Machine shops that run rows of small machining centres still move their work trays by hand trolley. They need a driverless vehicle that follows magnetic tape, takes trays from one station over a powered roller deck and hands them to the next. Stations stand on both sides of the aisle, and there are turning places along it. Orders come by radio. Each station confirms a hand-over through an optical link.

The floor is sealed concrete with joints and some dripped coolant. The hall is at 10 to 40 °C. People walk in the same aisle. Two people must be able to push a dead vehicle aside. This is a mid-priced product: it competes with hand trolleys and a driver's wage, but it has to be dependable.

The maker builds special handling equipment. It has the usual machining, sheet-metal, welding and assembly shops, and outside suppliers for castings, mouldings, extrusions, forgings, gears, springs, printed parts, coatings and electronics.

| Item | Target or limit |
|---|---|
| Volume | 60 a year |
| Load | four trays of 75 kg |
| Tray | 533 mm along the aisle, 500 mm across it, 100 mm high |
| Stations | roller tops 869 mm, optical heads 738 mm above the floor |
| Hand-over | two trays in 12 s; trays up to 10 mm off line accepted |
| Overall size | at most 1,700 mm long, 1,250 mm wide |
| Turning place | 2.1 m across |
| Travel | 1 m/s, both ways |
| Stop from 1 m/s, laden | within 1.0 m, at floor friction down to 0.25 |
| Floor steps | 3 mm, on dry floor |
| Empty mass | at most 600 kg |
| Running time | 8 h on one charge |
| Charger | 48 V, contacts 380 mm above the floor, 80 mm apart |
| Safety | EN ISO 3691-4 |

## Design

**Fitting four trays into the aisle**

Four trays abreast along the travel need 4 × 533 = 2,132 mm, and the limit is 1,700. Four in a single lane across the vehicle need 2,000 mm against 1,250. Two lanes, each two trays deep, need about 1,070 by 1,000 mm, so I take that.

A deck open on both sides would serve both rows of stations directly, but each lane would need another powered gate. The aisle has turning places, so I close one side with a fixed bar and let the vehicle turn round. That costs time at some calls.

The deck is 1,120 mm wide on a body of 950 mm. The optical links and sounders sit under the 85 mm overhangs.

**Turning on the spot**

A steered wheel at one end, with a fixed axle 360 mm behind the middle, swings the far bumper corner on a radius of √(1,130² + 472²) = 1,225 mm. That is a 2.45 m circle and too big. Two driven wheels on the middle line turn the vehicle about its own centre. The bumper corner then runs at √(770² + 472²) = 903 mm, a 1.81 m circle. Four bought swivel casters, 700 by 720 mm apart, carry the corners.

**How hard the driven wheels press**

Six wheels fixed to one frame would leave the driven pair hanging over a dip. Each driven wheel therefore sits on a swing arm with 15 mm of travel each way. Two springs of 323 N act 315 mm from the pivot and the axle is at 180 mm, so they give 646 × 315 / 180 = 1,130 N. The drive unit's weight brings this to about 1,300 N.

The pivot is 60 mm above the floor and 180 mm behind the axle, so the tyre's pull changes the wheel load by only a third of that pull. At friction 0.25, in the worse direction, a wheel passes 1,300 × 0.25 / 1.083 = 300 N. At the limit of 600 + 300 kg, two wheels give 0.67 m/s². With 0.15 s of response, the stop takes 0.15 + 0.75 = 0.90 m.

More preload would shorten this, but by my estimate a caster would then lift in an emergency stop with only one lane laden. So 1,300 N is the compromise.

**Wheel torque and the hub**

Pulling away at 0.5 m/s² with 900 kg and 2 % rolling drag takes 627 N, or 31 N m a wheel. A 3 mm step under two casters asks 3,115 × 21 / 72 = 908 N. With rolling drag that is 54 N m a wheel. A 1.6 N m motor through a 30:1 planetary gearbox at 90 % gives 43 N m rated and 86 peak, and the driver is set to hold it to 60. At 3,000 rpm the 200 mm wheel runs at 1.05 m/s.

The gearbox doesn't carry the wheel. Its splined shaft floats in a hollow axle on two 32007 tapered bearings. The wheel core is a cup that reaches back over the hub, so the tread's middle lies only 10 mm outside the middle of the outer bearing. Turned from solid, the core would start as a 9.5 kg slug, so it is sand-cast iron with a polyurethane tread. The two motors lie in line with 50 mm between their ends.

**Moving the trays**

Each lane has ten bought 48 mm rollers at 104.8 mm pitch, with 124.9 mm between the middle two, so a 500 mm tray that is fully on the deck rests on at least four. One 90 W gearmotor under each lane drives the two middle rollers by one chain, and short loops link the rest. Twenty motorised rollers would save the chains but need many more drivers and leads.

A full lane at 5 % drag asks 1,472 × 0.05 × 0.024 = 1.8 N m plus chain losses. Slipping under a stopped load at friction 0.15 asks 5.3 N m. The motor is rated at 10. At 60 rpm the rollers move trays at 0.15 m/s.

The lanes are 540 mm clear. The guide strips flare 10 mm at the mouth, which with 3.5 mm of side play takes in a tray 13 mm off line. Polypropylene liners close the deck to 4 mm below the rollers.

**Holding the trays**

Every lane has a gate pin at the station edge and another pin between its trays. A solenoid would need current to hold a pin at one end of its stroke. A crank of 12.5 mm radius holds the pin at its dead centres with no power. The 3.5 N m worm motor lifts with at least 3.5 / 0.0125 = 280 N and takes 0.94 s for half a turn. The pin stands 21 mm over the rollers when up and 4 mm under them when down. A safety sensor looks at a dowel in the pin itself, so a broken crank can't report a raised gate.

**A welded frame for 60 a year**

This volume doesn't pay for press tools. The frame is sawn steel tube with laser-cut plates, welded and powder-coated as one. The skin is 2 mm sheet, laser-cut and folded. The top rail is a 40 × 40 × 3 tube. With 1.2 kN from a deck foot on a 735 mm span it sees 196 N m, or about 41 MPa.

The deck is a second weldment of 50 × 30 tube on six M10 bolts and two dowels. Sleeves carry the bolts' clamping force through the hollow tubes. Lane rails are sawn aluminium bar, because they take threads from four sides and one pattern serves all eight places.

**Battery, safety and wiring**

Four sealed 12 V, 55 Ah lead-acid blocks hold 2,640 Wh. Using 80 % of that over 8 h allows 264 W on average. Lithium would save mass that the 600 kg limit doesn't ask for, at a higher price. The tray draws 530 mm out of the rear door, which brings it wholly outside the body.

Each end has a laser scanner in a groove and a contact bumper. At full speed the protective field is 1.2 m. The scanner sits 113 mm behind the bumper's nose, so 1.09 m is left for a stop of 0.90 m, or of 0.97 m with the driven wheels over a 3 mm dip. The rest must cover the scanner's measuring error, still to be taken from its data sheet. A safety relay chooses the field from measured wheel speed and cuts all eight drives.

Both stop buttons sit high in the side panels, since EN ISO 13850 gives 600 mm as the lowest height. Next to the lit button below the screen, the aisle-side one would be at 400 mm and people would have to stoop. It is above the screen, at 670 mm, and the station-side one is at 640 mm. The deck's edge stands 49 mm farther out than their heads, but at least 70 mm above them, so a hand gets in.

The floor has a duct along each side. Motor leads pass grommets and hang in loops at the arms. The deck's harness ends in one plug.

**Building and servicing it**

The frame gets its casters first, then the two drive units built on the bench, each held by one pivot pin and its spring rods. Sills, the wired electrical plate, brake release and battery follow, then the skin. The finished deck goes on last. For service it lifts off after six bolts, reached between the rollers, and one plug. A load stop comes out upward after two screws and two plugs.

The deck weighs about 170 kg by my estimate, too much to lift by hand. Four bosses tapped M12 are welded into its bearers, 858 by 500 mm apart, for DIN 580 eye bolts from the tool kit. Such an eye carries 240 kg at 45° and 340 kg straight up. I count on only two of the four. They hold 480 kg on a four-leg sling with 1 m legs, which is enough for the deck. The whole empty vehicle hangs plumb from a spreader frame, where two eyes hold 680 kg against the limit of 600.

The six deck bolts pass that load to the frame. With 2,943 N on one eye, the deck foot beside it pulls with 2,943 × 390 / 490 = 2,342 N. The top rail then sees 383 N m, or about 80 MPa, a third of its yield strength. The eyes must come out again before the rollers run.

**Check against the brief**

- Load of four 75 kg trays: met at the estimated 450 kg. A caster then carries 1.2 kN, or 2.4 kN when the vehicle rocks on two, against a rating of 2.9 kN. At the 600 kg limit, rocking would bring 3.1 kN, so the weighing has to confirm this. Above 565 kg, casters with a higher rating must go in.
- Tray and station heights: met. The shorter bay is 514 mm long, roller tops are at 869 mm and optical links at 738 mm.
- Hand-over: met by calculation if the two trays follow each other 30 to 50 mm apart, so that the pin can rise between them. 1,115 mm at 0.15 m/s plus two pin strokes is then 9.3 s. Trays that touch must be taken one after the other, which misses the 12 s. A question to the buyer: can every station hold the second tray back by 0.2 to 0.33 s, which at 0.15 m/s makes the 30 to 50 mm? Off-line trays: met, 13 mm.
- Size: met, 1,540 by 1,126 mm over bumpers and bar. Turning: met, 1.81 m.
- Speed: met, 1.05 m/s at rated motor speed.
- Stopping: 0.90 m calculated at friction 0.25 with the arms level, and 0.97 m where the driven wheels hang 3 mm lower and lose 35 N for each; to be tested both ways, also with worn treads.
- 3 mm step: met by calculation on dry floor, with 54 of the 60 N m a wheel, if the tread finds friction 0.49 there. That grip is still to be measured. Starting against a step on coolant, the tyres will slip.
- Mass: estimated at 450 kg; to be weighed.
- 8 h running: not shown. The average draw must be worked out against the 264 W, and the blocks' capacity at 10 °C; then to be tested on a real route.
- Hall: heat in the closed body at 40 °C and its sealing against coolant are still to be worked out.
- Tape and radio: a guide sensor at each end, a marker reader and a radio are in; tracking and reception are to be tested.
- Charger: met, contacts 380 mm high and 80 mm apart.
- Pushing by two people: to be tested. Rolling drag is about 180 N, and the gearboxes add to it. Laden and against a 3 mm step it takes about 1.09 kN, too much for two, so two ramp wedges, one for each side's wheels, must join the tool kit.
- EN ISO 3691-4: to be assessed.
- Volume: the processes suit 60 a year; cost is not worked out.

Known weak spots: there are no fork pockets, so lifting the whole vehicle takes a spreader frame. The lifting points are only calculated, and must pass a proof lift before release. Only one lane runs at a time, because the 24 V supply is sized for that.

design.py (build123d, millimetres) builds the pieces and their assembly, and ends with product, the parts list, where each made piece names the folder of its shop programs. Its other words: bodies: what moves as one, the first standing still; joins: how the copies of a body hold; joints: a tree, each at 0 in the pose drawn; stops: copies that meet at the end of a range; loops: pins that close a linkage; couples: gears, screws, belts and cables; rolls: how it runs on the floor; springs: their two ends; cables: drawn only; order: each copy with the way it comes from, and how far; show: about six seconds of the product at work; along: threaded on before the wire is fixed; carries: the load of its use; yearly: how many are made in a year; spec: the ratings, loads, sizes and flows of such a product; drives: what moves each axis; tools: tool points with their payload. Part 1 of 5:

FILE: design.py
"""Tape-guided vehicle with two roller lanes. x: across, + on the aisle side; y: along the travel, the front at -y; z: up."""
import math
from collections import defaultdict

from build123d import *


X, Y, Z = Vector(1, 0, 0), Vector(0, 1, 0), Vector(0, 0, 1)
BOTH = (1, -1)
PITCH = {3: 0.5, 4: 0.7, 5: 0.8, 6: 1.0, 8: 1.25, 10: 1.5, 12: 1.75}
CLEAR = {3: 3.4, 4: 4.5, 5: 5.5, 6: 6.6, 8: 9.0, 10: 11.0}
WIDE = {4: 5.5, 5: 7.0, 6: 9.0}  # holes that take up a weldment's scatter
NUT_HOLE, NUT_THREAD, NUT_BULGE = {4: 6, 5: 7, 6: 9}, {4: 5, 5: 6, 6: 7}, 2.5  # rivet nuts: hole, length of thread, and the bulge behind the wall
SKIN, SHEET, PLATE, HEAVY = 2, 3, 10, 12  # sheet and plate thicknesses
LEAD_IN = 0.5


def pm(size, centre=0):
    return centre - size / 2, centre + size / 2


def grid(us, vs):
    return [(u, v) for u in us for v in vs]


def corners(u, v, centre=(0, 0)):
    """Four points, u by v apart."""
    return grid((centre[0] - u / 2, centre[0] + u / 2), (centre[1] - v / 2, centre[1] + v / 2))


def polar(radius, angle):
    return radius * math.cos(math.radians(angle)), radius * math.sin(math.radians(angle))


def ring(diameter, count, start=0):
    return [polar(diameter / 2, start + 360 * k / count) for k in range(count)]


# ---- Body
BODY_W, BODY_L, BODY_TOP, SKIRT_Z = 950, 1400, 760, 30
INNER_X = BODY_W / 2 - SKIN
GROOVE_Z, GROOVE_TOP, GROOVE_DEEP = 130, 180, 82
ARCH_W, ARCH_TOP = 240, 165
SILL_Z, SILL_TOP, SILL_SCREW_Z = 34, 255, 80
SILL_BOLTS_X = (-390, -130, 130, 390)
FLANGE, FLANGE_SCREW, FLANGE_SCREWS_Z = 35, 20, (260, 700)
BUMPER_Z, BUMPER_H, BUMPER_OUT = 52, 32, 70
SCANNER_Y, SCANNER_W, SCANNER_D, SCANNER_SCREWS, SCANNER_LIGHT_Z = 43, 76, 54, 92, 104
LAMP_X, LAMP_Z, LAMP_W, LAMP_H, LAMP_SCREWS = 353, 224, 88, 48, 124
HANDLE_X, HANDLE_Z, HANDLE_SPAN, HANDLE_OUT, HANDLE_D, HANDLE_BEND, HANDLE_THREAD = 412, 515, 120, 38, 12, 18, 14
WINDOW_AT, WINDOW_W, WINDOW_H = (377, 655), 110, 98
WINDOW_SCREWS = corners(WINDOW_W - 14, WINDOW_H - 14)
DOOR_W, DOOR_H, DOOR_Z, DOOR_DEEP, DOOR_GAP = 624, 386, 510, 24, 4
HINGE_X, HINGE_Y, HINGE_HOLE, DOOR_SWING, LEDGE_DEEP, DOOR_STOP_D = 300, 12, 6.3, 104, 26, 13
DOOR_TAIL = [(-50, 4), (80, 4), (80, 18), (10, 40), (-20, 40), (-50, DOOR_DEEP - HINGE_Y)]  # from the pivot
TAIL_EDGE = Vector(DOOR_TAIL[2]) - Vector(DOOR_TAIL[3])
DOOR_STOP = Vector(HINGE_X, HINGE_Y) + (Vector(DOOR_TAIL[3]) + TAIL_EDGE * 0.85 + Z.cross(TAIL_EDGE.normalized()) * DOOR_STOP_D / 2).rotate(Axis.Z, DOOR_SWING)
PLACARD_W, PLACARD_H, PLACARD_Z = 450, 340, 504
PLACARD_SCREWS = corners(PLACARD_W - 20, PLACARD_H - 20)
PULL_X, PULL_Z, PULL_W, PULL_H, PULL_RIM = 263, 504, 68, 116, 7
LOCK_X, LOCK_Z, LOCK_D, CAM_REACH, CAM_SQUARE = 268, 595, 19, 44, 6
FOAM_W, FOAM_L, FOAM_T, FOAM_SQUEEZE = 12, 50, 3, 1  # a foam pad takes up the folds' scatter and keeps the cam on its keeper
KEEPER_Y = DOOR_DEEP + FOAM_T - FOAM_SQUEEZE
CAM_Y = KEEPER_Y + SKIN
COVER_LAP = 20  # control plate and hatch lap over their openings
CONTROL_AT, CONTROL_W, CONTROL_H = (-365, 492), 400, 296
CONTROL_SCREWS = corners(CONTROL_W - COVER_LAP, CONTROL_H - COVER_LAP, CONTROL_AT)
SCREEN_AT, SCREEN_W, SCREEN_H = (-335, 540), 204, 146
SCREEN_SCREWS = corners(SCREEN_W - 14, SCREEN_H - 14)
BUTTONS_AT, LIT_BUTTON_AT, STOP_BUTTON_AT, BUTTON_HOLE = grid((-505,), (480, 535, 590)), (-450, 400), (-340, 670), 22.5  # stop buttons: 600 or higher, EN ISO 13850
HATCH_AT, HATCH_W, HATCH_H, HATCH_PULL_AT = (210, 472), 660, 336, (-55, 515)
HATCH_SCREWS = corners(HATCH_W - COVER_LAP, HATCH_H - COVER_LAP, HATCH_AT)
BOX_Y, BOX_W, BOX_H, BOX_OUT = 590, 140, 114, 80
BOX_Z, BOX_SCREW_OUT, BOX_SCREWS, CLEAT_T = BODY_TOP - BOX_H - 0.5, 12, 64, 6
SOUNDER_Z, SOUNDER_SCREWS, SOUNDER_LEAD = 690, 100, 30
FAR_STOP_AT, AERIAL_AT, CHARGER_AT, CHARGER_PADS, CHARGER_SCREWS = (480, 640), (-300, 640), (100, 380), 80, 170

# ---- Frame
WALL, TUBE_R = 3, 5
TUBE, BASE_H, BASE_Z = 40, 60, 200
BASE_TOP, BASE_MID = BASE_Z + BASE_H, BASE_Z + BASE_H / 2
FLOOR_TOP = BASE_TOP + SHEET
FRAME_Y = BODY_L / 2 - GROOVE_DEEP - SHEET
RAIL_X, END_BEAM_Y, BEAM_L = INNER_X - TUBE / 2, FRAME_Y - TUBE / 2, 2 * (INNER_X - TUBE)
RING_TOP = BODY_TOP - HEAVY
RING_MID, POST_L = RING_TOP - TUBE / 2, RING_TOP - TUBE - BASE_TOP
MID_POST_Y, TOP_BEAM_Y = -140, 350
TOP_BEAMS_Y = (-TOP_BEAM_Y, MID_POST_Y, TOP_BEAM_Y)
BASE_SCREWS_Y, RING_SCREWS_Y = (-550, 0, 550), (-450, 0, 450)
PAD_W, PAD_L, DOWEL_D, DOWEL_OFF, VENT = 50, 64, 8, 20, 5
DOWEL_HOLE = DOWEL_D - 0.02
CASTER_X, CASTER_Y, CASTER_D, CASTER_TRAIL = 350, 360, 150, 42
CASTER_H, CASTER_BOLTS = BASE_Z - PLATE, corners(105, 80)
BRACKET_SCREWS, MARKER_X, SENSOR_Z, SENSOR_SCREWS = 50, -125, 30, 70
GROMMET_HOLE, SOCKET_HOLE = 40, 13

# ---- Drive units, with lengths along the axle running outward from the inner face of the arm
WHEEL_D, WHEEL_W, TRACK, CORE_D = 200, 60, 720, 160
AXLE_Z, ARM_X, ARM_L, TRAVEL = WHEEL_D / 2, 290, 180, 15
PIVOT_Y = ARM_L  # behind the axle: a stop jacks the body only when it runs forward, where the battery's weight holds it down
PIVOT_Z = 60  # as low as the skirt allows: the tyre's pull changes the wheel's load by PIVOT_Z / ARM_L of that pull
ARM_MID = ARM_X + HEAVY / 2
ARM_SWING = math.asin(TRAVEL / ARM_L)
GEAR_RATIO, GEAR_L, GEAR_PILOT, GEAR_BOLTS = 30, 105, 80, ring(100, 4, 45)
SPLINE_D, SPLINE_TEETH, SPLINE_BORE, SPLINE_PLAY = 22, 16, 19.4, 0.1  # DIN 5480 22 x 1.25 x 16; greased, and loose enough to float between gearbox and axle
MOTOR_L, MOTOR_PILOT, MOTOR_SHAFT, MOTOR_KEY, MOTOR_BOLTS, BRAKE_L, ENCODER_L = 100, 70, 19, 6, ring(90, 4, 45), 35, 25
MOTOR_END = -GEAR_L - MOTOR_L
BRAKE_END = MOTOR_END - BRAKE_L
BRAKE_D, BRAKE_LEVER, BRAKE_LEVER_AT, BRAKE_SWING, BRAKE_ANCHOR = 72, 56, -11, 25, 48
RELEASE_Y, RELEASE_H, RELEASE_L, RELEASE_CRANK, RELEASE_SWING, RELEASE_CABLES, RELEASE_SCREWS = -520, 60, 150, 20, 75, 24, 80
RELEASE_PIN = polar(RELEASE_CRANK, -RELEASE_SWING / 2)
TAPER_BORE, TAPER_D, TAPER_W, INNER_BEARING, OUTER_BEARING = 35, 62, 18, 16, 51  # tapered roller bearings 32007
SPACER_D = 40  # DIN 5418 abutment at the small end of a 32007 cone, clear of its cage
CONE_PROUD, SPACER_STOCK = 0.2, 0.3  # a cone stands 0.06 to 0.38 out of its cup, by ISO 492 and the press fits; stock on each face of the spacer
SEAL_BORE, SEAL_W, SEAL_AT, HUB_END, HUB_FLANGE = 45, 7, 70, 78, HEAVY + 10
AXLE_START, AXLE_FLANGE, WHEEL_FACE, WHEEL_PILOT, WHEEL_BOLTS = 4, 80, 90, 40, ring(60, 6)
AXLE_NUT_H, HUB_MOUTH = 11, 68  # room for a socket spanner round the nut
WHEEL_IN = (TRACK - WHEEL_W) / 2 - ARM_X
PIVOT_D, PIVOT_TUBE_D, PIVOT_TUBE_L, BUSH_D, BUSH_L, BUSH_FLANGE = 20, 40, 94, 26, 25, 3
LUG_GAP = PIVOT_TUBE_L + 2 * BUSH_FLANGE + 0.6  # the lugs are welded against a gauge block
KEEPER_RISE, KEEPER_SCREWS, PIN_FLAT = 20, 28, 7
# A spring gives 5.8 N/mm and 323 N as fitted; with the arm's weight a wheel presses with 1300 N and 35 N/mm.
# That is the most at which all casters stay down in an emergency stop with only one lane laden.
SPRING_Y, SPRING_SPAN, SPRING_D, SPRING_WIRE, SPRING_COILS, SPRING_FITTED, SPRING_FREE = -135, 72, 40, 4.2, 12, 106, 162
SEAT_Z, SEAT_HOLE, SEAT_BORE, CUP_RIM, BRIDGE_Z, DROOP_D, DROOP_H = 97, 30.4, 26, 4, 240, 41, 8
BUFFER_D, BUFFER_H, BUFFER_STUD = 25, 25, 18
SPRING_Z = SEAT_Z + PLATE + CUP_RIM
DROOP_Z = PIVOT_Z + (SEAT_Z - PIVOT_Z) / math.cos(ARM_SWING) - (PIVOT_Y - SPRING_Y + DROOP_D / 2) * math.tan(ARM_SWING)
TAIL_TOP = PIVOT_Z - AXLE_Z + (BASE_Z - BUFFER_H - PIVOT_Z - (2 * ARM_L + BUFFER_D / 2) * math.tan(ARM_SWING)) * math.cos(ARM_SWING)

# ---- Deck
DECK_W, DECK_TUBE_W, DECK_TUBE_H = 1120, 30, 50
DECK_MID, DECK_TOP = BODY_TOP + DECK_TUBE_H / 2, BODY_TOP + DECK_TUBE_H + SKIN
DECK_SIDE_X, DECK_OFF = (DECK_W - DECK_TUBE_W) / 2, 15
LANE_RAIL_L, LANE_RAIL_T, LANE_RAIL_H, SECTION_GAP = 536, 12, 74, 8
LANE_RAIL_TOP, GUIDE_TOP = DECK_TOP + LANE_RAIL_H, 920
OUTER_RAIL_Y, INNER_RAIL_Y = (BODY_L - DECK_TUBE_W) / 2, 45
SECTIONS_X = [DECK_OFF + s * (LANE_RAIL_L + SECTION_GAP) / 2 for s in BOTH]
CHAIN_PITCH, CHAIN_ROLLER, CHAIN_INNER, CHAIN_W, CHAIN_H = 9.525, 6.35, 5.72, 13.5, 8.2  # ISO 606 06B-1
TEETH, TOOTH_W, TOOTH_BEVEL, TIP_D, DRIVE_LINKS = 14, 5.3, 1.2, 47, 60
PITCH_D = CHAIN_PITCH / math.sin(math.pi / TEETH)
ROLLER_D, ROLLER_WALL, ROLLER_Z, ROLLER_PITCH = 48, 2, 845, 11 * CHAIN_PITCH
ROLLERS_X = [k * ROLLER_PITCH for k in range(-2, 3)]
RAIL_BOLTS_X = (-1.5 * ROLLER_PITCH, 1.5 * ROLLER_PITCH)
BEARERS_X = (SECTIONS_X[0] + RAIL_BOLTS_X[1], SECTIONS_X[1] + RAIL_BOLTS_X[0])
INNER_BOLT = SECTIONS_X[0] + RAIL_BOLTS_X[0] - DECK_OFF
# Lengths along a roller run from the inner rail.
ROLLER_Y, ROLLER_SPAN = INNER_RAIL_Y + LANE_RAIL_T / 2, OUTER_RAIL_Y - INNER_RAIL_Y - LANE_RAIL_T
SHAFT_D, SHAFT_THREAD, END_PLAY = 14, 16, 3
ROLLER_TUBE_L, COLLAR, NECK_D = 583, 4, 32
HEAD_AT, ROWS = END_PLAY + ROLLER_TUBE_L, (601, 618)
HEAD_L, AXLE_SCREW_SINK = ROLLER_SPAN - END_PLAY - HEAD_AT, 5
MIDDLE_GAP = SECTIONS_X[0] - SECTIONS_X[1] - 4 * ROLLER_PITCH
LANE_MOTOR_Z = ROLLER_Z - math.sqrt((((DRIVE_LINKS - TEETH) * CHAIN_PITCH - MIDDLE_GAP) / 2) ** 2 - (MIDDLE_GAP / 2) ** 2)
MOTOR_BEAM_Y, MOTOR_PLATE_T, LANE_MOTOR, LANE_SHAFT, LANE_KEY, LANE_BOLTS = 605, 6, 90, 15, 5, ring(104, 4, 45)
LANE_MOTOR_Y, MOTOR_HUB_L, MOTOR_HUB_D = MOTOR_BEAM_Y + DECK_TUBE_W / 2, 17, 31
COVER_W, COVER_DEEP, COVER_FLANGE, COVER_LOW = 186, 39, 24, -54  # inside of the drive chain's cover
COVER_SCREWS = corners(COVER_W + 26, 36, (0, -20))
CRUSH_D, CRUSH_L, ACCESS_HOLE, RAIL_BOLT_HOLE = 16, DECK_TUBE_H - WALL + SKIN, 12, 7
LIFT_Y, LIFT_D, LIFT_THREAD, LIFT_SEAT_D = 250, 18, 24, 32  # bosses for M12 eye bolts, whose collars pass the liners
GUARD_L, GUARD_STEP, GUARD_W, GUARD_GAP, LAP_W = 534, 14, 68, 3, 60
SLOT_X, SLOT_Z, SLOT_W, SLOT_H = 230, 904, 32, 10
EDGE_EYE, EYE_Z, EYE_D, EYE_L = 246, 905, 12, 28
STRIP_L, STRIP_T, STRIP_H, STRIP_SCREWS_X = GUARD_L, 12, 20, (-180, 0, 180)
STRIP_Z = 884
BLOCK_L, BLOCK_W, BLOCK_H, BLOCK_BEVEL, BLOCK_SINK = 70, 130, 36, 8, 26
LANE_Y = (BLOCK_W / 2 + OUTER_RAIL_Y - GUARD_W - STRIP_T) / 2
BAR_T, BAR_H, BAR_SCREW_Z = 8, 50, 878
# Load stops, measured from the foot of the pin
STOPS_X, STOP_T, STOP_W, STOP_R, STOP_TOP, STOP_TRAVEL, STOP_SCREWS = (-507, 34.5), 12, 32, 5.5, 890, 25, [(-11, 31), (7, -31)]
STOP_L, STOP_PLAY, STOP_GROOVE = STOP_TOP - DECK_TOP, 0.15, 5
STOP_FACES, STOP_HOUSING_L, STOP_HOUSING_H = (-18, 14), 78, 48
CRANK_Z, CRANK_X, CRANK_D, CRANK_HUB, CRANK_BORE, CRANK_FLAT, CRANK_PIN_D, CRANK_PIN_L = STOP_HOUSING_H / 2, -12, 36, 20, 8, 3.5, 6, 14
STOP_MOTOR, STOP_MOTOR_HOLES, STOP_MOTOR_END = (35, 58, 40), corners(40, 28), 86
STOP_MOTOR_SCREWS = [(y, z) for y, z in STOP_MOTOR_HOLES if y < 0 or z > 0]  # the fourth would cross the flag's way
# A dowel in the pin's edge is the flag of a safety sensor, and faces it squarely when the pin is fully up
FLAG_Z, FLAG_OUT, FLAG_L, FLAG_WAY_D, PROX_D, PROX_L, PROX_GAP = CRANK_Z, 8, 16, 13, 12, 55, 1
FLAG_TIP = STOP_W / 2 + FLAG_OUT
STOP_LEADS_X, STOP_LEADS_Y = (-515, -13), [s * LANE_Y + 160 for s in BOTH]
LINER_T, LINER_SCREWS_X, LINER_SCREWS_Y, TAPE_L, TAPE_W = 5, (-455, -90, 485), (90, 570), 50, 16
LINER_SLOT_L, LINER_WASHER_T = 10, 0.8  # a liner's screws are only snug: the middle ones locate it, and its ends slide under washers as it warms
LINK_PAD_X, LINK_PAD_W, LINK_PAD_L = -536, 44, 80
LINK_Y, LINK_SCREWS, LINK_H, LINK_LEAD_Y = 560, 44, 24, 430
HARNESS_X, HARNESS_HOLE, LEAD_HOLE, GROMMET_WALL = 265, 35, 25, 1.5  # lined, they pass an M23 and an M12 plug beside the leads that are there
RISER_AT, RISER_D, RISER_WALL, RISER_L = (SECTIONS_X[0] + ROLLER_PITCH / 2, 638), 33.7, WALL, LANE_RAIL_H - 1  # where the inner row has no chain

# ---- Battery and electrics
BATTERY_L, BATTERY_W, BATTERY_H, BATTERY_Y, POST_AT = 229, 138, 210, 330, (85, -35)
BATTERY_ROOM, BATTERY_PAD_T = 5, 7  # round each block, for air and for its scatter, which foam pads take up
TRAY_Z, TRAY_H, TRAY_RODS = 328, 80, 400
TRAY_W, TRAY_L = (2 * (size + 2 * BATTERY_ROOM + SHEET) for size in (BATTERY_L, BATTERY_W))
BATTERY_Z, SLIDE_Z = TRAY_Z + SHEET, TRAY_Z + TRAY_H / 2
SLIDE_Y, SLIDE_L, SLIDE_H, SLIDE_T, SLIDE_TRAVEL = -135, 800, 76, 19, 530
RUNNER_X, RUNNER_Y, RUNNER_T, RUNNER_SCREWS_Y, TRAY_SCREWS_Y = TRAY_W / 2 + SLIDE_T, -100, 5, (-70, 290, 540, 635), (205, BATTERY_Y, 455)
DRAWER_X, DRAWER_L, DRAWER_SCREWS, FUSE_X = -150, 40, 76, -110
DRAWER_Y = BATTERY_Y - TRAY_L / 2 - 2 * DRAWER_L
PANEL_T, PANEL_BEND, PANEL_W, PANEL_SCREWS_X, PANEL_FOOT = 5, 8, 740, (-320, 0, 320), 46
PANEL_Y = -TOP_BEAM_Y - TUBE / 2 - PANEL_T
DIN_X, DIN_Z, DIN_L, DIN_H, ROW_Z = -82, 590, 546, 7.5, 400
DUCT_L, DUCT_W, DUCT_H, DUCT_Z, DUCT_SCREWS, FLOOR_DUCT_AT = 700, 40, 60, 500, (-270, 0, 270), (400, 50)
BOARD_AT, BOARD_W, BOARD_H, BOARD_T, STANDOFF, STANDOFF_D = (280, 595), 160, 100, 1.6, 12, 4.2
BOARD_SCREWS = corners(BOARD_W - 10, BOARD_H - 10)
# Rectangular connectors: distance of the screws, width, and height of the hood or lid
CONNECTORS = {"Deck": (104, 44, 60), "Control": (72, 34, 50), "Charge": (72, 34, 50), "Service": (72, 34, 6)}
SOCKET_AT, SOCKET_H, FLOOR_SOCKETS = (HARNESS_X, 685), 28, {"Control": (330, -500), "Charge": (-330, -20), "Service": (-170, -520)}
MOTOR_GROMMET, SILL_LEAD_X, END_GROMMET_Y, REAR_GROMMET_X = (140, PANEL_Y - 30), 160, 525, 330
BOARD_PLUGS = {"supply": (-60, -41), "lamps": (-40, -41), "sounders": (-20, -41), "bus": (20, -41), "buttons": (52, -41), "stop enable": (-62, 28), "stop motors": (-40, 41), "deck sensors": (45, 41)}
# Cases: width, height, depth, and where the copies stand across the plate
ON_RAIL = {"Converter": (40, 125, 113, [-324]), "Fuse terminals": (84, 60, 55, [-256]), "Stop relay": (22.5, 99, 114, [-198]), "Safety relay": (68, 99, 114, [-152]),
           "Speed monitor": (22.5, 99, 114, [-106]), "Radio": (30, 100, 88, [-79]), "Controller": (130, 90, 75, [2]), "Battery guard": (36, 90, 64, [86]),
           "Converter fuse": (18, 80, 64, [114]), "Charge contactor": (54, 85, 66, [151]), "End bracket": (9, 48, 35, [-349, 183])}
ON_PLATE = {"Isolator": (70, 70, 75, [-300]), "Charge fuse": (26, 90, 50, [-244]), "Minus busbar": (34, 110, 58, [-210]),
            "Wheel driver": (100, 120, 45, [140, -140]), "Contactor": (56, 70, 70, [-40, 40]), "Lane driver": (54, 100, 45, [240, 300])}
MAIN_FUSE, EAR = (36, 90, 40), 8
# Round connectors: thread, length of the socket, and the plug's diameter and length. Each unit's sockets as point and way.
ROUND_PLUGS, PLUG_GAP = {"Sensor plug": (12, 10, 15, 42), "Power plug": (23, 10, 27, 60), "Eye plug": (8, 7, 11, 13)}, 2
EYE_PLUG_TAIL = (22, 0, 7)  # this one is angled
POWER_SOCKETS = {"Motor stator": [((54, 0, MOTOR_END + 50), X)], "Lane motor": [((43, 0, -95), X)]}
SOCKETS = {"Motor brake": [((0, BRAKE_D / 2, 6), Y)], "Motor encoder": [((29, 0, BRAKE_END - ENCODER_L / 2), X)], "Release base": [((0, -30, 34), -Y)],
           "Scanner": [((SCANNER_SCREWS / 2 + 7, y, -26), X) for y in pm(28)], "Bumper": [((SILL_LEAD_X, 0, -SHEET), -Z)],
           "Guide sensor": [((0, 20, 8.5), Y)], "Marker reader": [((0, 20, 8.5), Y)], "Lamp": [((0, LAMP_H / 2, -20), Y)],
           "Display": [((0, 0, -32), -Z)], "Sounder": [((-SOUNDER_LEAD, 0, -SKIN), -Z)], "Stop button": [((0, 0, -48), -Z)],
           "Stop motor": [((STOP_MOTOR_END, 0, -STOP_MOTOR[0] / 2), X)], "Stop sensor": [((0, 0, PROX_L), Z)], "Photo eye": [((0, 0, -EYE_L), -Z)],
           "Optical link": [((0, -LINK_SCREWS / 2 - 8, -LINK_H / 2), -Y)], **POWER_SOCKETS}


# ======== Features that many pieces share
def block(xs, ys, zs, mode=Mode.ADD):
    """A box between two values of x, y and z."""
    with Locations((min(xs), min(ys), min(zs))):
        Box(*(abs(b - a) for a, b in (xs, ys, zs)), align=Align.MIN, mode=mode)


def pegs(points, way, d, length, mode=Mode.ADD):
    with Locations(*[Plane(p, z_dir=way) for p in points]):
        Cylinder(d / 2, length, align=(Align.CENTER, Align.CENTER, Align.MIN), mode=mode)


def holes(points, way, d, depth):
    pegs(points, way, d, depth, Mode.SUBTRACT)


def blind_threads(points, way, d, depth):
    """Tapped holes, drilled three pitches deeper."""
    core, drilled = d - PITCH[d], depth + 3 * PITCH[d]
    holes(points, way, d, depth)
    holes(points, way, core, drilled)
    with Locations(*[Plane(Vector(p) + way * drilled, z_dir=way) for p in points]):
        Cone(core / 2, 0, core / 2 * math.tan(math.radians(20)), align=(Align.CENTER, Align.CENTER, Align.MIN), mode=Mode.SUBTRACT)


def round_holes(points, d):
    """Holes in the sketch at hand."""
    with Locations(*points):
        Circle(d / 2, mode=Mode.SUBTRACT)


def opening(centre, w, h, r=3):
    with Locations(centre):
        RectangleRounded(w, h, r, mode=Mode.SUBTRACT)


def folded(plane, points, t, radius=None):
    """Section of folded sheet with square bends, by default of inside radius t. The metal lies left of the points."""
    radius = radius or t
    path = [Vector(p) for p in points]
    left = [Z.cross((b - a).normalized()) for a, b in zip(path, path[1:])]
    far = [path[0] + left[0] * t, *(p + (a + b) * t for p, a, b in zip(path[1:], left, left[1:])), path[-1] + left[-1] * t]
    with BuildSketch(plane) as section:
        Polygon(*path, *far[::-1], align=None)
        for k in range(1, len(path) - 1):
            outer, inner = (path[k], far[k]) if left[k - 1].cross(left[k]).Z > 0 else (far[k], path[k])
            fillet(section.vertices().sort_by_distance(outer)[0], radius + t)
            fillet(section.vertices().sort_by_distance(inner)[0], radius)
    return section.sketch


def channel(plane, span, legs, t):
    """Section of a sheet between the two values of span, with both edges folded up by legs."""
    return folded(plane, [(span[0], legs), (span[0], 0), (span[1], 0), (span[1], legs)], t)


def relief(t):
    """How far a flange stops short of the corner of a folded box."""
    return 2.5 * t


def box_tube(w, h):
    """Section of a steel hollow section that runs along x."""
    with BuildSketch(Plane.YZ) as section:
        RectangleRounded(w, h, TUBE_R)
        RectangleRounded(w - 2 * WALL, h - 2 * WALL, TUBE_R - WALL, mode=Mode.SUBTRACT)
    return section.sketch


def steps(start, *lands, inside=False, edge=LEAD_IN, ends=(True, True)):
    """Turned contour as (radius, z), from lands of (diameter, end z); the edges that stand out are chamfered."""
    out, points, z0 = -1 if inside else 1, [], start
    for k, (d, z1) in enumerate(lands):
        r = d / 2
        first = ends[0] if k == 0 else out * (d - lands[k - 1][0]) > 2 * edge
        last = ends[1] if k == len(lands) - 1 else out * (d - lands[k + 1][0]) > 2 * edge
        points += [(r - out * edge, z0), (r, z0 + edge)] if first else [(r, z0)]
        points += [(r, z1 - edge), (r - out * edge, z1)] if last else [(r, z1)]
        z0 = z1
    return points


def half_section(outside, inside=None):
    with BuildSketch(Plane.XZ) as section:
        Polygon(*outside, *(inside or [(0, outside[0][1]), (0, outside[-1][1])])[::-1], align=None)
    return section.sketch


def sleeve(outer, bore, z0, z1):
    return half_section([(outer / 2, z0), (outer / 2, z1)], [(bore / 2, z0), (bore / 2, z1)])


def key_top(shaft, key):
    """Radius to the back of a DIN 6885 key."""
    return shaft / 2 + 0.4 * key


def keyway(shaft, key, zs):
    block((0, key_top(shaft, key) + 0.3), pm(key + 0.04), zs, Mode.SUBTRACT)


def spline(root, tip, play=0):
    """Corners of the spline between two radii, with straight flanks"""
    half = lambda r: 1 + play - (r - 10.3) * math.tan(math.radians(30))
    tooth = [(root, -half(root)), (tip, -half(tip)), (tip, half(tip)), (root, half(root))]
    return [tuple(Vector(p).rotate(Axis.Z, 360 * k / SPLINE_TEETH))[:2] for k in range(SPLINE_TEETH) for p in tooth]


def plug_for(unit):
    return "Power plug" if unit in POWER_SOCKETS else "Eye plug" if unit == "Photo eye" else "Sensor plug"


def sockets(unit):
    """The threaded sockets of a bought unit."""
    thread, length, *_ = ROUND_PLUGS[plug_for(unit)]
    for point, way in SOCKETS.get(unit, []):
        pegs([Vector(point) - way * 4], way, thread, length + 4)


# ======== Skin. Side pieces are drawn from their inner face, end pieces from their outer face; z is the height above the floor.
SIDE_SCREWS_M5 = [*grid(BASE_SCREWS_Y, [BASE_MID]), *grid(RING_SCREWS_Y, [RING_MID]), *grid(pm(BODY_L - 2 * FLANGE_SCREW), [SILL_SCREW_Z])]
SIDE_SCREWS_M4 = grid(pm(BODY_L - 2 * FLANGE_SCREW), FLANGE_SCREWS_Z)


def side_outline():
    with BuildSketch() as side:
        with Locations((0, (BODY_TOP + SKIRT_Z) / 2)):
            RectangleRounded(BODY_L, BODY_TOP - SKIRT_Z, 2)
        for s in BOTH:
            opening((s * BODY_L / 2, (GROOVE_Z + GROOVE_TOP) / 2), 2 * GROOVE_DEEP, GROOVE_TOP - GROOVE_Z)
            with Locations((s * CASTER_Y, 0)):
                SlotOverall(2 * ARCH_TOP, ARCH_W, rotation=90, mode=Mode.SUBTRACT)
        round_holes(SIDE_SCREWS_M5, WIDE[5])
        round_holes(SIDE_SCREWS_M4, WIDE[4])
    return side.sketch


def make_aisle_panel():
    with BuildPart() as panel:
        with BuildSketch(Plane.YZ):
            add(side_outline())
            opening(CONTROL_AT, CONTROL_W - 2 * COVER_LAP, CONTROL_H - 2 * COVER_LAP, 8)
            opening(HATCH_AT, HATCH_W - 2 * COVER_LAP, HATCH_H - 2 * COVER_LAP, 8)
            round_holes(CONTROL_SCREWS + HATCH_SCREWS, NUT_HOLE[4])
            round_holes([STOP_BUTTON_AT], BUTTON_HOLE)
            for s in BOTH:
                round_holes(grid(pm(SOUNDER_SCREWS, s * BOX_Y), [SOUNDER_Z]), CLEAR[4])
                round_holes([(s * (BOX_Y - SOUNDER_LEAD), SOUNDER_Z)], SOCKET_HOLE)
        extrude(amount=SKIN)
    return panel.part


def make_station_panel():
    with BuildPart() as panel:
        with BuildSketch(Plane.YZ):
            add(side_outline())
            round_holes([FAR_STOP_AT, AERIAL_AT], BUTTON_HOLE)
            round_holes(grid(pm(CHARGER_PADS, CHARGER_AT[0]), [CHARGER_AT[1]]), 20)
            round_holes(grid(pm(CHARGER_SCREWS, CHARGER_AT[0]), [CHARGER_AT[1]]), CLEAR[5])
        extrude(amount=-SKIN)
    return panel.part


def make_control_plate():
    with BuildPart() as plate:
        with BuildSketch(Plane.YZ):
            with Locations(CONTROL_AT):
                RectangleRounded(CONTROL_W, CONTROL_H, 4)
            opening(SCREEN_AT, SCREEN_W - 27, SCREEN_H - 27)
            round_holes([*BUTTONS_AT, LIT_BUTTON_AT], BUTTON_HOLE)
            round_holes(CONTROL_SCREWS, CLEAR[4])
            with Locations(SCREEN_AT):
                round_holes(SCREEN_SCREWS, CLEAR[4])
        extrude(amount=SKIN)
    return plate.part


def make_hatch():
    with BuildPart() as hatch:
        with BuildSketch(Plane.YZ):
            with Locations(HATCH_AT):
                RectangleRounded(HATCH_W, HATCH_H, 4)
            opening(HATCH_PULL_AT, PULL_W - 2 * PULL_RIM + 0.4, PULL_H - 2 * PULL_RIM + 0.4, 1)
            round_holes(HATCH_SCREWS, CLEAR[4])
        extrude(amount=SKIN)
    return hatch.part


def make_corner_box():
    """Hood of a sounder, slotted underneath. Its outer face is y = 0, its underside z = 0."""
    with BuildPart() as box:
        extrude(channel(Plane.XY.offset(relief(SKIN)), pm(BOX_W), BOX_OUT, SKIN), amount=BOX_H - relief(SKIN))
        extrude(folded(Plane.YZ, [(0, BOX_H), (0, 0), (BOX_OUT, 0)], SKIN), amount=BOX_W / 2 - relief(SKIN), both=True)
        with BuildSketch():
            with Locations((0, BOX_OUT / 2)), GridLocations(0, 14, 1, 4):
                SlotOverall(90, 5)
        extrude(amount=SKIN, mode=Mode.SUBTRACT)
        holes([(-BOX_W / 2, BOX_OUT - BOX_SCREW_OUT, z) for z in pm(BOX_SCREWS, BOX_H / 2)], X, CLEAR[4], BOX_W)
    return box.part


def make_box_cleat():
    # Stands on the panel inside each end of a corner box, and takes its screws
    with BuildPart() as cleat:
        with BuildSketch():
            RectangleRounded(2 * BOX_SCREW_OUT, BOX_SCREWS + 24, 1)
            round_holes(grid([0], pm(BOX_SCREWS)), 4)
        extrude(amount=CLEAT_T)
    return cleat.part


def make_end_panel(front=False):
    """Both ends have a door and two lamps; the front also has the window and the handles."""
    top, foot = BODY_TOP - 0.5, GROOVE_TOP + relief(SKIN)
    with BuildPart() as panel:
        extrude(channel(Plane.XY.offset(foot), pm(2 * INNER_X), FLANGE, SKIN), amount=top - foot)
        extrude(folded(Plane.YZ, [(0, top), (0, GROOVE_TOP), (GROOVE_DEEP - 1, GROOVE_TOP)], SKIN), amount=INNER_X - relief(SKIN), both=True)
        with BuildSketch(Plane.XZ):
            with Locations((0, DOOR_Z)):
                RectangleRounded(DOOR_W + 2 * DOOR_GAP, DOOR_H + 2 * DOOR_GAP, 2)
            with Locations((LAMP_X, LAMP_Z), (-LAMP_X, LAMP_Z)):
                SlotOverall(LAMP_W + 1, LAMP_H + 1)
                with GridLocations(LAMP_SCREWS, 0, 2, 1):
                    Circle(CLEAR[4] / 2)
            if front:
                with Locations(WINDOW_AT):
                    RectangleRounded(WINDOW_W - 28, WINDOW_H - 28, 3)
                    with Locations(*WINDOW_SCREWS):
                        Circle(CLEAR[4] / 2)
                with Locations(*corners(2 * HANDLE_X, HANDLE_SPAN, (0, HANDLE_Z))):
                    Circle(CLEAR[6] / 2)
        extrude(amount=-SKIN, mode=Mode.SUBTRACT)
        holes([(-INNER_X, FLANGE_SCREW, z) for z in FLANGE_SCREWS_Z], X, NUT_HOLE[4], 2 * INNER_X)
    return panel.part


def make_front_panel():
    return make_end_panel(front=True)


def make_rear_panel():
    return make_end_panel()


def make_sill():
    """Floor and back of the scanner's groove, and the face that carries the bumper."""
    with BuildPart() as sill:
        extrude(folded(Plane.YZ, [(GROOVE_DEEP, SILL_TOP), (GROOVE_DEEP, GROOVE_Z), (0, GROOVE_Z), (0, SILL_Z)], SHEET), amount=INNER_X - relief(SHEET), both=True)
        extrude(channel(Plane.XY.offset(SILL_Z), pm(2 * INNER_X), FLANGE, SHEET), amount=GROOVE_Z - relief(SHEET) - SILL_Z)
        with BuildSketch(Plane.XY.offset(GROOVE_Z)):
            with Locations((0, SCANNER_Y)):
                SlotOverall(SCANNER_W + 2, SCANNER_D + 2)
        extrude(amount=-SHEET, mode=Mode.SUBTRACT)
        holes([(x, SCANNER_Y, GROOVE_Z) for x in pm(SCANNER_SCREWS)], -Z, CLEAR[4], SHEET)
        holes([(x, GROOVE_DEEP, BASE_MID) for x in SILL_BOLTS_X], Y, CLEAR[6], SHEET)
        holes([(x, 0, BUMPER_Z) for x in SILL_BOLTS_X], Y, CLEAR[5], SHEET)
        holes([(SILL_LEAD_X, 0, BUMPER_Z)], Y, SOCKET_HOLE, SHEET)
        holes([(-INNER_X, FLANGE_SCREW, SILL_SCREW_Z)], X, NUT_HOLE[5], 2 * INNER_X)
        with BuildSketch(Plane.XZ):
            with Locations((0, SCANNER_LIGHT_Z)):
                SlotOverall(20, 11)
        extrude(amount=-SHEET, mode=Mode.SUBTRACT)
    return sill.part


def make_scanner_bezel():
    with BuildPart() as bezel:
        with BuildSketch():
            RectangleRounded(SCANNER_SCREWS + 14, SCANNER_D + 14, 14)
            SlotOverall(SCANNER_W + 1, SCANNER_D + 1, mode=Mode.SUBTRACT)
            round_holes(grid(pm(SCANNER_SCREWS), [0]), CLEAR[4])
        extrude(amount=SKIN)
    return bezel.part


def make_front_door():
    low, high = pm(DOOR_H, DOOR_Z)
    with BuildPart() as door:
        extrude(channel(Plane.XY.offset(DOOR_Z), pm(DOOR_W), DOOR_DEEP, SKIN), amount=DOOR_H / 2 - relief(SKIN), both=True)
        extrude(folded(Plane.YZ, [(DOOR_DEEP, high), (0, high), (0, low), (DOOR_DEEP, low)], SKIN), amount=DOOR_W / 2 - relief(SKIN), both=True)
        with BuildSketch(Plane.XY.offset(low), Plane.XY.offset(high - SKIN)):  # tails that meet the door stops
            with Locations((HINGE_X, HINGE_Y)):
                Polygon(*DOOR_TAIL, align=None)
        extrude(amount=SKIN)
        with BuildSketch(Plane.XZ):
            with Locations((-PULL_X, PULL_Z)):
                RectangleRounded(PULL_W - 2 * PULL_RIM + 0.4, PULL_H - 2 * PULL_RIM + 0.4, 1)
        extrude(amount=-SKIN, mode=Mode.SUBTRACT)
        holes([(-LOCK_X, 0, LOCK_Z)], Y, LOCK_D + 0.4, SKIN)
        holes([(x, 0, PLACARD_Z + z) for x, z in PLACARD_SCREWS], Y, NUT_HOLE[4], SKIN)
        holes([(HINGE_X, HINGE_Y, low)], Z, 5.3, DOOR_H)
    return door.part


def make_rear_door():
    with BuildPart() as door:
        add(make_front_door())
        mirror(about=Plane.YZ, mode=Mode.REPLACE)
    return door.part


def make_door_ledge():
    # Angle behind the upper or lower edge of a door opening; it carries the pivot and the door stop
    with BuildPart() as ledge:
        extrude(folded(Plane.YZ, [(SKIN, 20), (SKIN, 0), (LEDGE_DEEP, 0)], SKIN), amount=DOOR_W / 2 + DOOR_GAP, both=True)
        x, y, _ = DOOR_STOP
        with BuildSketch():
            Polygon((x - 50, LEDGE_DEEP), (DOOR_W / 2 + DOOR_GAP, LEDGE_DEEP), (x + 16, y + 14), (x - 16, y + 14), align=None)
            round_holes([(x, y)], 8.4)
            mirror(about=Plane.YZ)
        extrude(amount=SKIN)
        holes([(s * HINGE_X, HINGE_Y, 0) for s in BOTH], Z, HINGE_HOLE, SKIN)
    return ledge.part


def make_hinge_washer():
    with BuildPart() as washer:
        revolve(half_section(*hinge_washer_contours()), Axis.Z)
    return washer.part


def hinge_washer_contours():
    return steps(0, (14, DOOR_GAP), edge=0.3), steps(0, (6.2, DOOR_GAP), inside=True, ends=(False, False))


def make_lock_keeper():
    # The door shuts against the foam pad on its lip, and the cam turns in behind. x = 0 is the edge of the opening
    with BuildPart() as keeper:
        extrude(folded(Plane.XY, [(-24, SKIN), (-SKIN, SKIN), (-SKIN, KEEPER_Y), (20, KEEPER_Y)], SKIN), amount=30, both=True)
    return keeper.part


def make_lock_cam():
    with BuildPart() as cam:
        with BuildSketch():
            with Locations((CAM_REACH / 2 - 4.5, 0)):
                SlotOverall(CAM_REACH + 9, 18)
            Rectangle(CAM_SQUARE + 0.2, CAM_SQUARE + 0.2, mode=Mode.SUBTRACT)
        extrude(amount=SHEET)
    return cam.part


def make_placard():
    with BuildPart() as placard:
        with BuildSketch(Plane.XZ):
            RectangleRounded(PLACARD_W, PLACARD_H, 4)
            round_holes(PLACARD_SCREWS, 5)
        extrude(amount=SHEET)
    return placard.part


def make_window():
    with BuildPart() as window:
        with BuildSketch(Plane.XZ):
            RectangleRounded(WINDOW_W, WINDOW_H, 3)
            round_holes(WINDOW_SCREWS, CLEAR[4])
        extrude(amount=SHEET)
    return window.part


def make_handle():
    a, b = pm(HANDLE_SPAN)
    with BuildPart() as handle:
        with BuildLine(Plane.YZ) as bow:
            FilletPolyline((0, a), (-HANDLE_OUT, a), (-HANDLE_OUT, b), (0, b), radius=HANDLE_BEND)
        with BuildSketch(Plane((0, 0, a), z_dir=-Y)):
            Circle(HANDLE_D / 2)
        sweep(path=bow.line)
        blind_threads([(0, 0, a), (0, 0, b)], -Y, 6, HANDLE_THREAD)
    return handle.part


def make_handle_plate():
    # Spreads a handle's pull over the panel
    with BuildPart() as plate:
        with BuildSketch(Plane.XZ):
            RectangleRounded(70, HANDLE_SPAN + 44, 5)
            round_holes(grid([0], pm(HANDLE_SPAN)), CLEAR[6])
        extrude(amount=-SHEET)
    return plate.part


# ======== Frame, each tube drawn along x about its middle
BRACKET_HOLES_X = pm(BRACKET_SCREWS)
FLOOR_DUCT_SCREWS = [(s * FLOOR_DUCT_AT[0], FLOOR_DUCT_AT[1] + y) for s in BOTH for y in DUCT_SCREWS]
FLOOR_SOCKET_SCREWS = [(x, v) for name, (x, y) in FLOOR_SOCKETS.items() for v in pm(CONNECTORS[name][0], y)]
RELEASE_FEET = grid(pm(RELEASE_SCREWS), [RELEASE_Y])
GROMMETS = [*((s * MOTOR_GROMMET[0], MOTOR_GROMMET[1]) for s in BOTH), (SILL_LEAD_X, -END_GROMMET_Y), (REAR_GROMMET_X, END_GROMMET_Y), (0, RELEASE_Y + RELEASE_PIN[0])]
RODS_X = [s * x for s in BOTH for x in pm(SPRING_SPAN, ARM_MID)]


def make_base_rail():
    with BuildPart() as rail:
        extrude(box_tube(TUBE, BASE_H), amount=FRAME_Y, both=True)
        holes([(x, -TUBE / 2, 0) for x in BASE_SCREWS_Y], Y, NUT_HOLE[5], WALL)
    return rail.part


def make_end_beam():
    with BuildPart() as beam:
        extrude(box_tube(TUBE, BASE_H), amount=BEAM_L / 2, both=True)
        holes([(x, -TUBE / 2, 0) for x in SILL_BOLTS_X], Y, NUT_HOLE[6], WALL)
        holes([(x, 0, -BASE_H / 2) for x in BRACKET_HOLES_X], Z, NUT_HOLE[6], WALL)
    return beam.part


def make_cross_beam():
    """Drilled underneath for the nuts of the buffers and the marker bracket; the holes left free are vents."""
    with BuildPart() as beam:
        extrude(box_tube(TUBE, BASE_H), amount=BEAM_L / 2, both=True)
        holes([(x, 0, -BASE_H / 2) for x in (ARM_MID, -ARM_MID, *pm(BRACKET_SCREWS, MARKER_X))], Z, NUT_HOLE[6], WALL)
    return beam.part


def make_post():
    with BuildPart() as post:
        extrude(box_tube(TUBE, TUBE), amount=POST_L / 2, both=True)
        holes([(40 - POST_L / 2, TUBE / 2, 0)], -Y, VENT, WALL)
    return post.part


def make_top_rail():
    with BuildPart() as rail:
        extrude(box_tube(TUBE, TUBE), amount=FRAME_Y, both=True)
        holes([(x, -TUBE / 2, 0) for x in RING_SCREWS_Y], Y, NUT_HOLE[5], WALL)
    return rail.part


def make_top_beam():
    with BuildPart() as beam:
        extrude(box_tube(TUBE, TUBE), amount=BEAM_L / 2, both=True)
        holes([(x, -TUBE / 2, 0) for x in PANEL_SCREWS_X], Y, NUT_HOLE[6], WALL)
    return beam.part


def make_battery_runner(s=1):
    """Upstand for a slide of the battery tray; its nose reaches over the door's tail. Its inner face is x = 0."""
    top, foot_end = SLIDE_Z + SLIDE_H / 2 + 4, END_BEAM_Y - 5
    with BuildPart() as runner:
        extrude(folded(Plane.XZ.offset(-RUNNER_Y), [(0, top), (0, FLOOR_TOP), (40, FLOOR_TOP)], RUNNER_T), amount=RUNNER_Y - foot_end)
        block((0, RUNNER_T), (foot_end, SLIDE_Y + SLIDE_L), (TRAY_Z, top))
        holes([(0, y, SLIDE_Z) for y in RUNNER_SCREWS_Y], X, CLEAR[6], RUNNER_T)
        if s < 0:
            mirror(about=Plane.YZ, mode=Mode.REPLACE)
    return runner.part


def make_station_runner():
    return make_battery_runner(-1)


def make_drawer_bracket():
    """Holds the battery's socket; its face is y = 0."""
    with BuildPart() as bracket:
        extrude(folded(Plane.YZ, [(-45, FLOOR_TOP), (0, FLOOR_TOP), (0, SLIDE_Z + 22)], RUNNER_T), amount=DRAWER_SCREWS / 2 + 14, both=True)
        holes([(x, 0, SLIDE_Z) for x in pm(DRAWER_SCREWS)], -Y, WIDE[5], RUNNER_T)
    return bracket.part


def make_caster_pad():
    with BuildPart() as pad:
        with BuildSketch():
            with Locations((18, 0)):
                RectangleRounded(184, 124, 8)
            round_holes(CASTER_BOLTS, 10)  # caster plate, holes 105 x 80
        extrude(amount=PLATE)
    return pad.part


def make_deck_pad():
    with BuildPart() as pad:
        with BuildSketch():
            RectangleRounded(PAD_W, PAD_L, 5)
            round_holes([(0, 0)], 10)
            round_holes([(0, DOWEL_OFF)], DOWEL_HOLE)
        extrude(amount=HEAVY)
    return pad.part


def make_pivot_lug():
    """Hangs from a cross beam by its saddle."""
    top = BASE_Z - PIVOT_Z
    with BuildPart() as lug:
        with BuildSketch():
            with Locations((0, top / 2 + 2)):
                RectangleRounded(68, top + 52, 8)
            opening((0, top + TUBE / 2), TUBE + 0.6, TUBE, 1)
            round_holes([(0, 0)], PIVOT_D)
            round_holes(grid(pm(KEEPER_SCREWS), [KEEPER_RISE]), 6)
        extrude(amount=PLATE / 2, both=True)
    return lug.part


def make_spring_bridge():
    reach, back = INNER_X - TUBE - ARM_MID, ARM_L - TUBE / 2 + SPRING_Y
    with BuildPart() as bridge:
        with BuildSketch():
            Polygon((-90, back), (-60, -back), (reach, -back), (reach, back), align=None)
            round_holes(grid(pm(SPRING_SPAN), [0]), 12)
        extrude(amount=HEAVY / 2, both=True)
    return bridge.part


def make_floor():
    with BuildPart() as floor:
        with BuildSketch():
            RectangleRounded(BEAM_L - 10, 2 * END_BEAM_Y + 10, 5)
            round_holes(GROMMETS, GROMMET_HOLE)
            round_holes(grid(RODS_X, [SPRING_Y]), 32)
            round_holes(grid(PANEL_SCREWS_X, [PANEL_Y + PANEL_FOOT]) + RELEASE_FEET, NUT_HOLE[6])
            round_holes(FLOOR_DUCT_SCREWS + FLOOR_SOCKET_SCREWS, NUT_HOLE[4])
        extrude(amount=SHEET)
    return floor.part


def make_sensor_bracket():
    # Non-magnetic hanger; its slots set the sensor's height over the tape
    with BuildPart() as bracket:
        extrude(folded(Plane.YZ, [(-14, BASE_Z - SHEET), (20, BASE_Z - SHEET), (20, SENSOR_Z + 4)], SHEET), amount=SENSOR_SCREWS / 2 + 15, both=True)
        holes([(x, 0, BASE_Z) for x in BRACKET_HOLES_X], -Z, CLEAR[6], SHEET)
        with BuildSketch(Plane.XZ.offset(-20)):
            with Locations(*grid(pm(SENSOR_SCREWS), [SENSOR_Z + 30])):
                SlotOverall(25, CLEAR[4], rotation=90)
        extrude(amount=-SHEET, mode=Mode.SUBTRACT)
    return bracket.part


# ======== Drive unit, its round pieces drawn along z from the inner face of the arm outward
def make_arm_plate():
    seat, tail, nose, pivot = SEAT_Z + PLATE - AXLE_Z, ARM_L + 26, -ARM_L - 32, PIVOT_Z - AXLE_Z
    with BuildPart() as arm:
        with BuildSketch() as outline:
            Polygon((nose, pivot - 30), (50, -64), (84, seat), (tail, seat), (tail, TAIL_TOP), (100, TAIL_TOP), (50, 64), (-40, 64), (nose, pivot + 26), align=None)
            fillet(outline.vertices().filter_by(lambda v: v.X < tail), 16)
            round_holes([(0, 0)], GEAR_PILOT)
            round_holes(GEAR_BOLTS, CLEAR[8])
            round_holes([(-ARM_L, pivot)], PIVOT_TUBE_D + 0.4)
        extrude(amount=HEAVY)
    return arm.part


def make_spring_plate():
    with BuildPart() as plate:
        with BuildSketch():
            RectangleRounded(SPRING_SPAN + 48, 56, 10)
            round_holes(grid(pm(SPRING_SPAN), [0]), SEAT_HOLE)
        extrude(amount=PLATE)
    return plate.part


def pivot_tube_contours(stock=0):
    """stock: what is bored out after welding."""
    a, b = pm(PIVOT_TUBE_L)
    return steps(a, (PIVOT_TUBE_D, b)), steps(a, (BUSH_D - stock, b), inside=True, edge=LEAD_IN + stock / 2)


def make_pivot_tube():
    with BuildPart() as tube:
        revolve(half_section(*pivot_tube_contours()), Axis.Z)
    return tube.part


PIN_SLOT = (LUG_GAP / 2 + PLATE, LUG_GAP / 2 + PLATE + SHEET + 0.2)


def pivot_pin_contours():
    return steps(-PIN_SLOT[0] - 2, (PIVOT_D - 0.05, PIN_SLOT[1] + 6), edge=1), None


def make_pivot_pin():
    with BuildPart() as pin:
        revolve(half_section(*pivot_pin_contours()), Axis.Z)
        block((-PIVOT_D, -PIN_FLAT), pm(PIVOT_D), PIN_SLOT, Mode.SUBTRACT)
    return pin.part


def make_pin_keeper():
    with BuildPart() as keeper:
        with BuildSketch():
            with Locations((-PIN_FLAT - 0.2 - 12, 0)):
                RectangleRounded(24, KEEPER_SCREWS + 22, 3)
            round_holes(grid([-KEEPER_RISE], pm(KEEPER_SCREWS)), CLEAR[6])
        extrude(amount=SHEET)
    return keeper.part


SPRING_SPIGOT = SPRING_D - 2 * SPRING_WIRE - 1

def spring_cup_contours():
    return steps(0, (SPRING_D + 2, CUP_RIM), (SPRING_SPIGOT, CUP_RIM + 6)), steps(0, (12.5, CUP_RIM + 6), inside=True)


def make_spring_cup():
    with BuildPart() as cup:
        revolve(half_section(*spring_cup_contours()), Axis.Z)
    return cup.part


def spring_seat_contours():
    return steps(-5, (SEAT_HOLE - 0.4, 0), (SPRING_D + 2, CUP_RIM), (SPRING_SPIGOT, CUP_RIM + 6)), steps(-5, (SEAT_BORE, CUP_RIM + 6), inside=True)


def make_spring_seat():
    with BuildPart() as seat:
        revolve(half_section(*spring_seat_contours()), Axis.Z)
    return seat.part


def droop_collar_contours():
    return steps(0, (DROOP_D, DROOP_H), edge=0.3), steps(0, (12, DROOP_H), inside=True, ends=(False, False))


def make_droop_collar():
    """Screws on a spring's guide rod and ends the wheel's travel downward."""
    with BuildPart() as collar:
        revolve(half_section(*droop_collar_contours()), Axis.Z)
    return collar.part


def make_wheel_spring():
    with BuildPart() as spring:
        revolve(sleeve(SPRING_D, SPRING_D - 2 * SPRING_WIRE, 0, SPRING_FITTED), Axis.Z)
    return spring.part


def hub_housing_contours():
    seat = TAPER_D - 0.02
    return (steps(HEAVY / 2, (GEAR_PILOT - 0.04, HEAVY), (120, HUB_FLANGE), (76, HUB_END)),
            steps(HEAVY / 2, (HUB_MOUTH, INNER_BEARING - 1), (seat, INNER_BEARING + TAPER_W), (55, OUTER_BEARING), (seat, HUB_END), inside=True))


def make_hub_housing():
    with BuildPart() as housing:
        revolve(half_section(*hub_housing_contours()), Axis.Z)
        holes([(x, y, HEAVY) for x, y in GEAR_BOLTS], Z, CLEAR[8], HUB_FLANGE - HEAVY)
    return housing.part


AXLE_RELIEF, AXLE_RELIEF_D, AXLE_SPLINED, CAP_D = (INNER_BEARING - 1, INNER_BEARING + 2), TAPER_BORE - 2.4, 45, 28
AXLE_SPLINE = spline(9.65, SPLINE_D / 2, SPLINE_PLAY)
AXLE_SEAT, AXLE_SHOULDER = TAPER_BORE + 0.02, OUTER_BEARING + TAPER_W + CONE_PROUD  # m5


def axle_contours(stock=0):
    """The inner end is threaded M35 x 1.5 for the lock nut. stock: what is ground off the seats and the seal's land."""
    outside = steps(AXLE_START, (TAPER_BORE, AXLE_RELIEF[0]), ends=(True, False), edge=1) + [(AXLE_RELIEF_D / 2, z) for z in AXLE_RELIEF]
    outside += steps(AXLE_RELIEF[1], (AXLE_SEAT + stock, AXLE_SHOULDER), (SEAL_BORE + stock, AXLE_FLANGE), (80, WHEEL_FACE), (WHEEL_PILOT - 0.04, WHEEL_FACE + 6), ends=(False, True))
    return outside, steps(AXLE_START, (SPLINE_BORE, AXLE_SPLINED), (CAP_D, WHEEL_FACE + 6), inside=True)


def make_axle():
    with BuildPart() as axle:
        revolve(half_section(*axle_contours()), Axis.Z)
        with BuildSketch(Plane.XY.offset(AXLE_START)):
            Polygon(*AXLE_SPLINE, align=None)
        extrude(amount=AXLE_SPLINED - AXLE_START, mode=Mode.SUBTRACT)
        holes([(x, y, AXLE_FLANGE) for x, y in WHEEL_BOLTS], Z, 8, WHEEL_FACE - AXLE_FLANGE)
    return axle.part


SPACER_FACES = (INNER_BEARING + TAPER_W - CONE_PROUD, OUTER_BEARING + CONE_PROUD)


def bearing_spacer_contours(stock=0):
    """stock: what is ground off each face."""
    a, b = SPACER_FACES[0] - stock, SPACER_FACES[1] + stock
    return steps(a, (SPACER_D, b), edge=LEAD_IN + stock), steps(a, (TAPER_BORE + 0.2, b), inside=True, edge=LEAD_IN + stock)


def make_bearing_spacer():
    """The lock nut is torqued home against it. It is turned 18 long and ground to the gap gauged between its own hub's cones,
    for 0.03 of end play: 17.1 to 17.8, of which the usual 17.4 is drawn."""
    with BuildPart() as spacer:
        revolve(half_section(*bearing_spacer_contours()), Axis.Z)
    return spacer.part


def wheel_core_contours():
    """The turned faces: the rim, with a step that keys the tread, and the pilot bore."""
    return steps(WHEEL_IN, (CORE_D, WHEEL_OUT - CORE_STEP), (CORE_D - 5, WHEEL_OUT), edge=1), steps(WHEEL_FACE, (WHEEL_PILOT, WHEEL_OUT), inside=True)


WHEEL_OUT, CORE_RIM, CORE_WEB, CORE_STEP, CORE_BOSS_D, CORE_DRAFT = WHEEL_IN + WHEEL_W, 9, 8, 12, 84, math.tan(math.radians(2))


def wheel_hollow(stock=0):
    """Half section of the hollow, which stays as cast; stock is what is turned off the rim and the boss."""
    mouth, web, seat, r = WHEEL_IN - stock, WHEEL_OUT - CORE_WEB, WHEEL_FACE - stock, CORE_D / 2 - CORE_RIM
    corner = (r - CORE_DRAFT * (web - WHEEL_IN), web)
    with BuildSketch(Plane.XZ) as hollow:
        Polygon((0, mouth), (r + CORE_DRAFT * stock, mouth), corner, (CORE_BOSS_D / 2 + 2 * (web - WHEEL_FACE), web), (CORE_BOSS_D / 2 - 2 * stock, seat), (0, seat), align=None)
        fillet(hollow.vertices().sort_by_distance(corner)[0], 5)
    return hollow.sketch


def make_wheel_core():
    with BuildPart() as core:
        outside, pilot = wheel_core_contours()
        revolve(half_section(outside), Axis.Z)
        revolve(wheel_hollow(), Axis.Z, mode=Mode.SUBTRACT)
        revolve(half_section(pilot), Axis.Z, mode=Mode.SUBTRACT)
        holes([(x, y, WHEEL_FACE) for x, y in WHEEL_BOLTS], Z, CLEAR[8], WHEEL_W)
    return core.part


# ======== Deck frame
DECK_BOLTS = grid(BEARERS_X, TOP_BEAMS_Y)
LIFTS = grid(BEARERS_X, pm(2 * LIFT_Y))
DOWELS = [(BEARERS_X[0], TOP_BEAM_Y + DOWEL_OFF), (BEARERS_X[1], DOWEL_OFF - TOP_BEAM_Y)]
RAIL_BOLTS_ACROSS = [x + dx for x in SECTIONS_X for dx in RAIL_BOLTS_X]
BEARER_L, DECK_BEAM_L = BODY_L - 2 * DECK_TUBE_W, BEARERS_X[0] - BEARERS_X[1] - DECK_TUBE_W
STOPS = grid(STOPS_X, (-LANE_Y, LANE_Y))


def mitred(length):
    """Plan of a deck tube whose outer face is at -y."""
    with BuildSketch() as plan:
        Trapezoid(length, DECK_TUBE_W, 45)
    return plan.sketch


def rail_bolt_holes(xs):
    """A rail's bolt goes in through the lower wall and bears on the upper one. One jig drills all sixteen through the welded deck."""
    holes([(x, 0, DECK_TUBE_H / 2) for x in xs], -Z, RAIL_BOLT_HOLE, WALL)
    holes([(x, 0, -DECK_TUBE_H / 2) for x in xs], Z, ACCESS_HOLE, WALL)


def make_deck_end(hand=1):
    with BuildPart() as tube:
        extrude(box_tube(DECK_TUBE_W, DECK_TUBE_H), amount=DECK_W / 2, both=True)
        extrude(mitred(DECK_W), amount=DECK_TUBE_H, both=True, mode=Mode.INTERSECT)
        rail_bolt_holes([hand * x for x in RAIL_BOLTS_ACROSS])
    return tube.part


def make_rear_deck_end():
    return make_deck_end(-1)


def make_deck_side():
    with BuildPart() as tube:
        extrude(box_tube(DECK_TUBE_W, DECK_TUBE_H), amount=BODY_L / 2, both=True)
        extrude(mitred(BODY_L), amount=DECK_TUBE_H, both=True, mode=Mode.INTERSECT)
    return tube.part


def make_link_pad():
    """Hangs under the overhang on the station side and carries an optical link."""
    with BuildPart() as pad:
        with BuildSketch():
            RectangleRounded(LINK_PAD_W, LINK_PAD_L, 4)
            round_holes(grid([0], pm(LINK_SCREWS)), 4)
        extrude(amount=PLATE)
    return pad.part
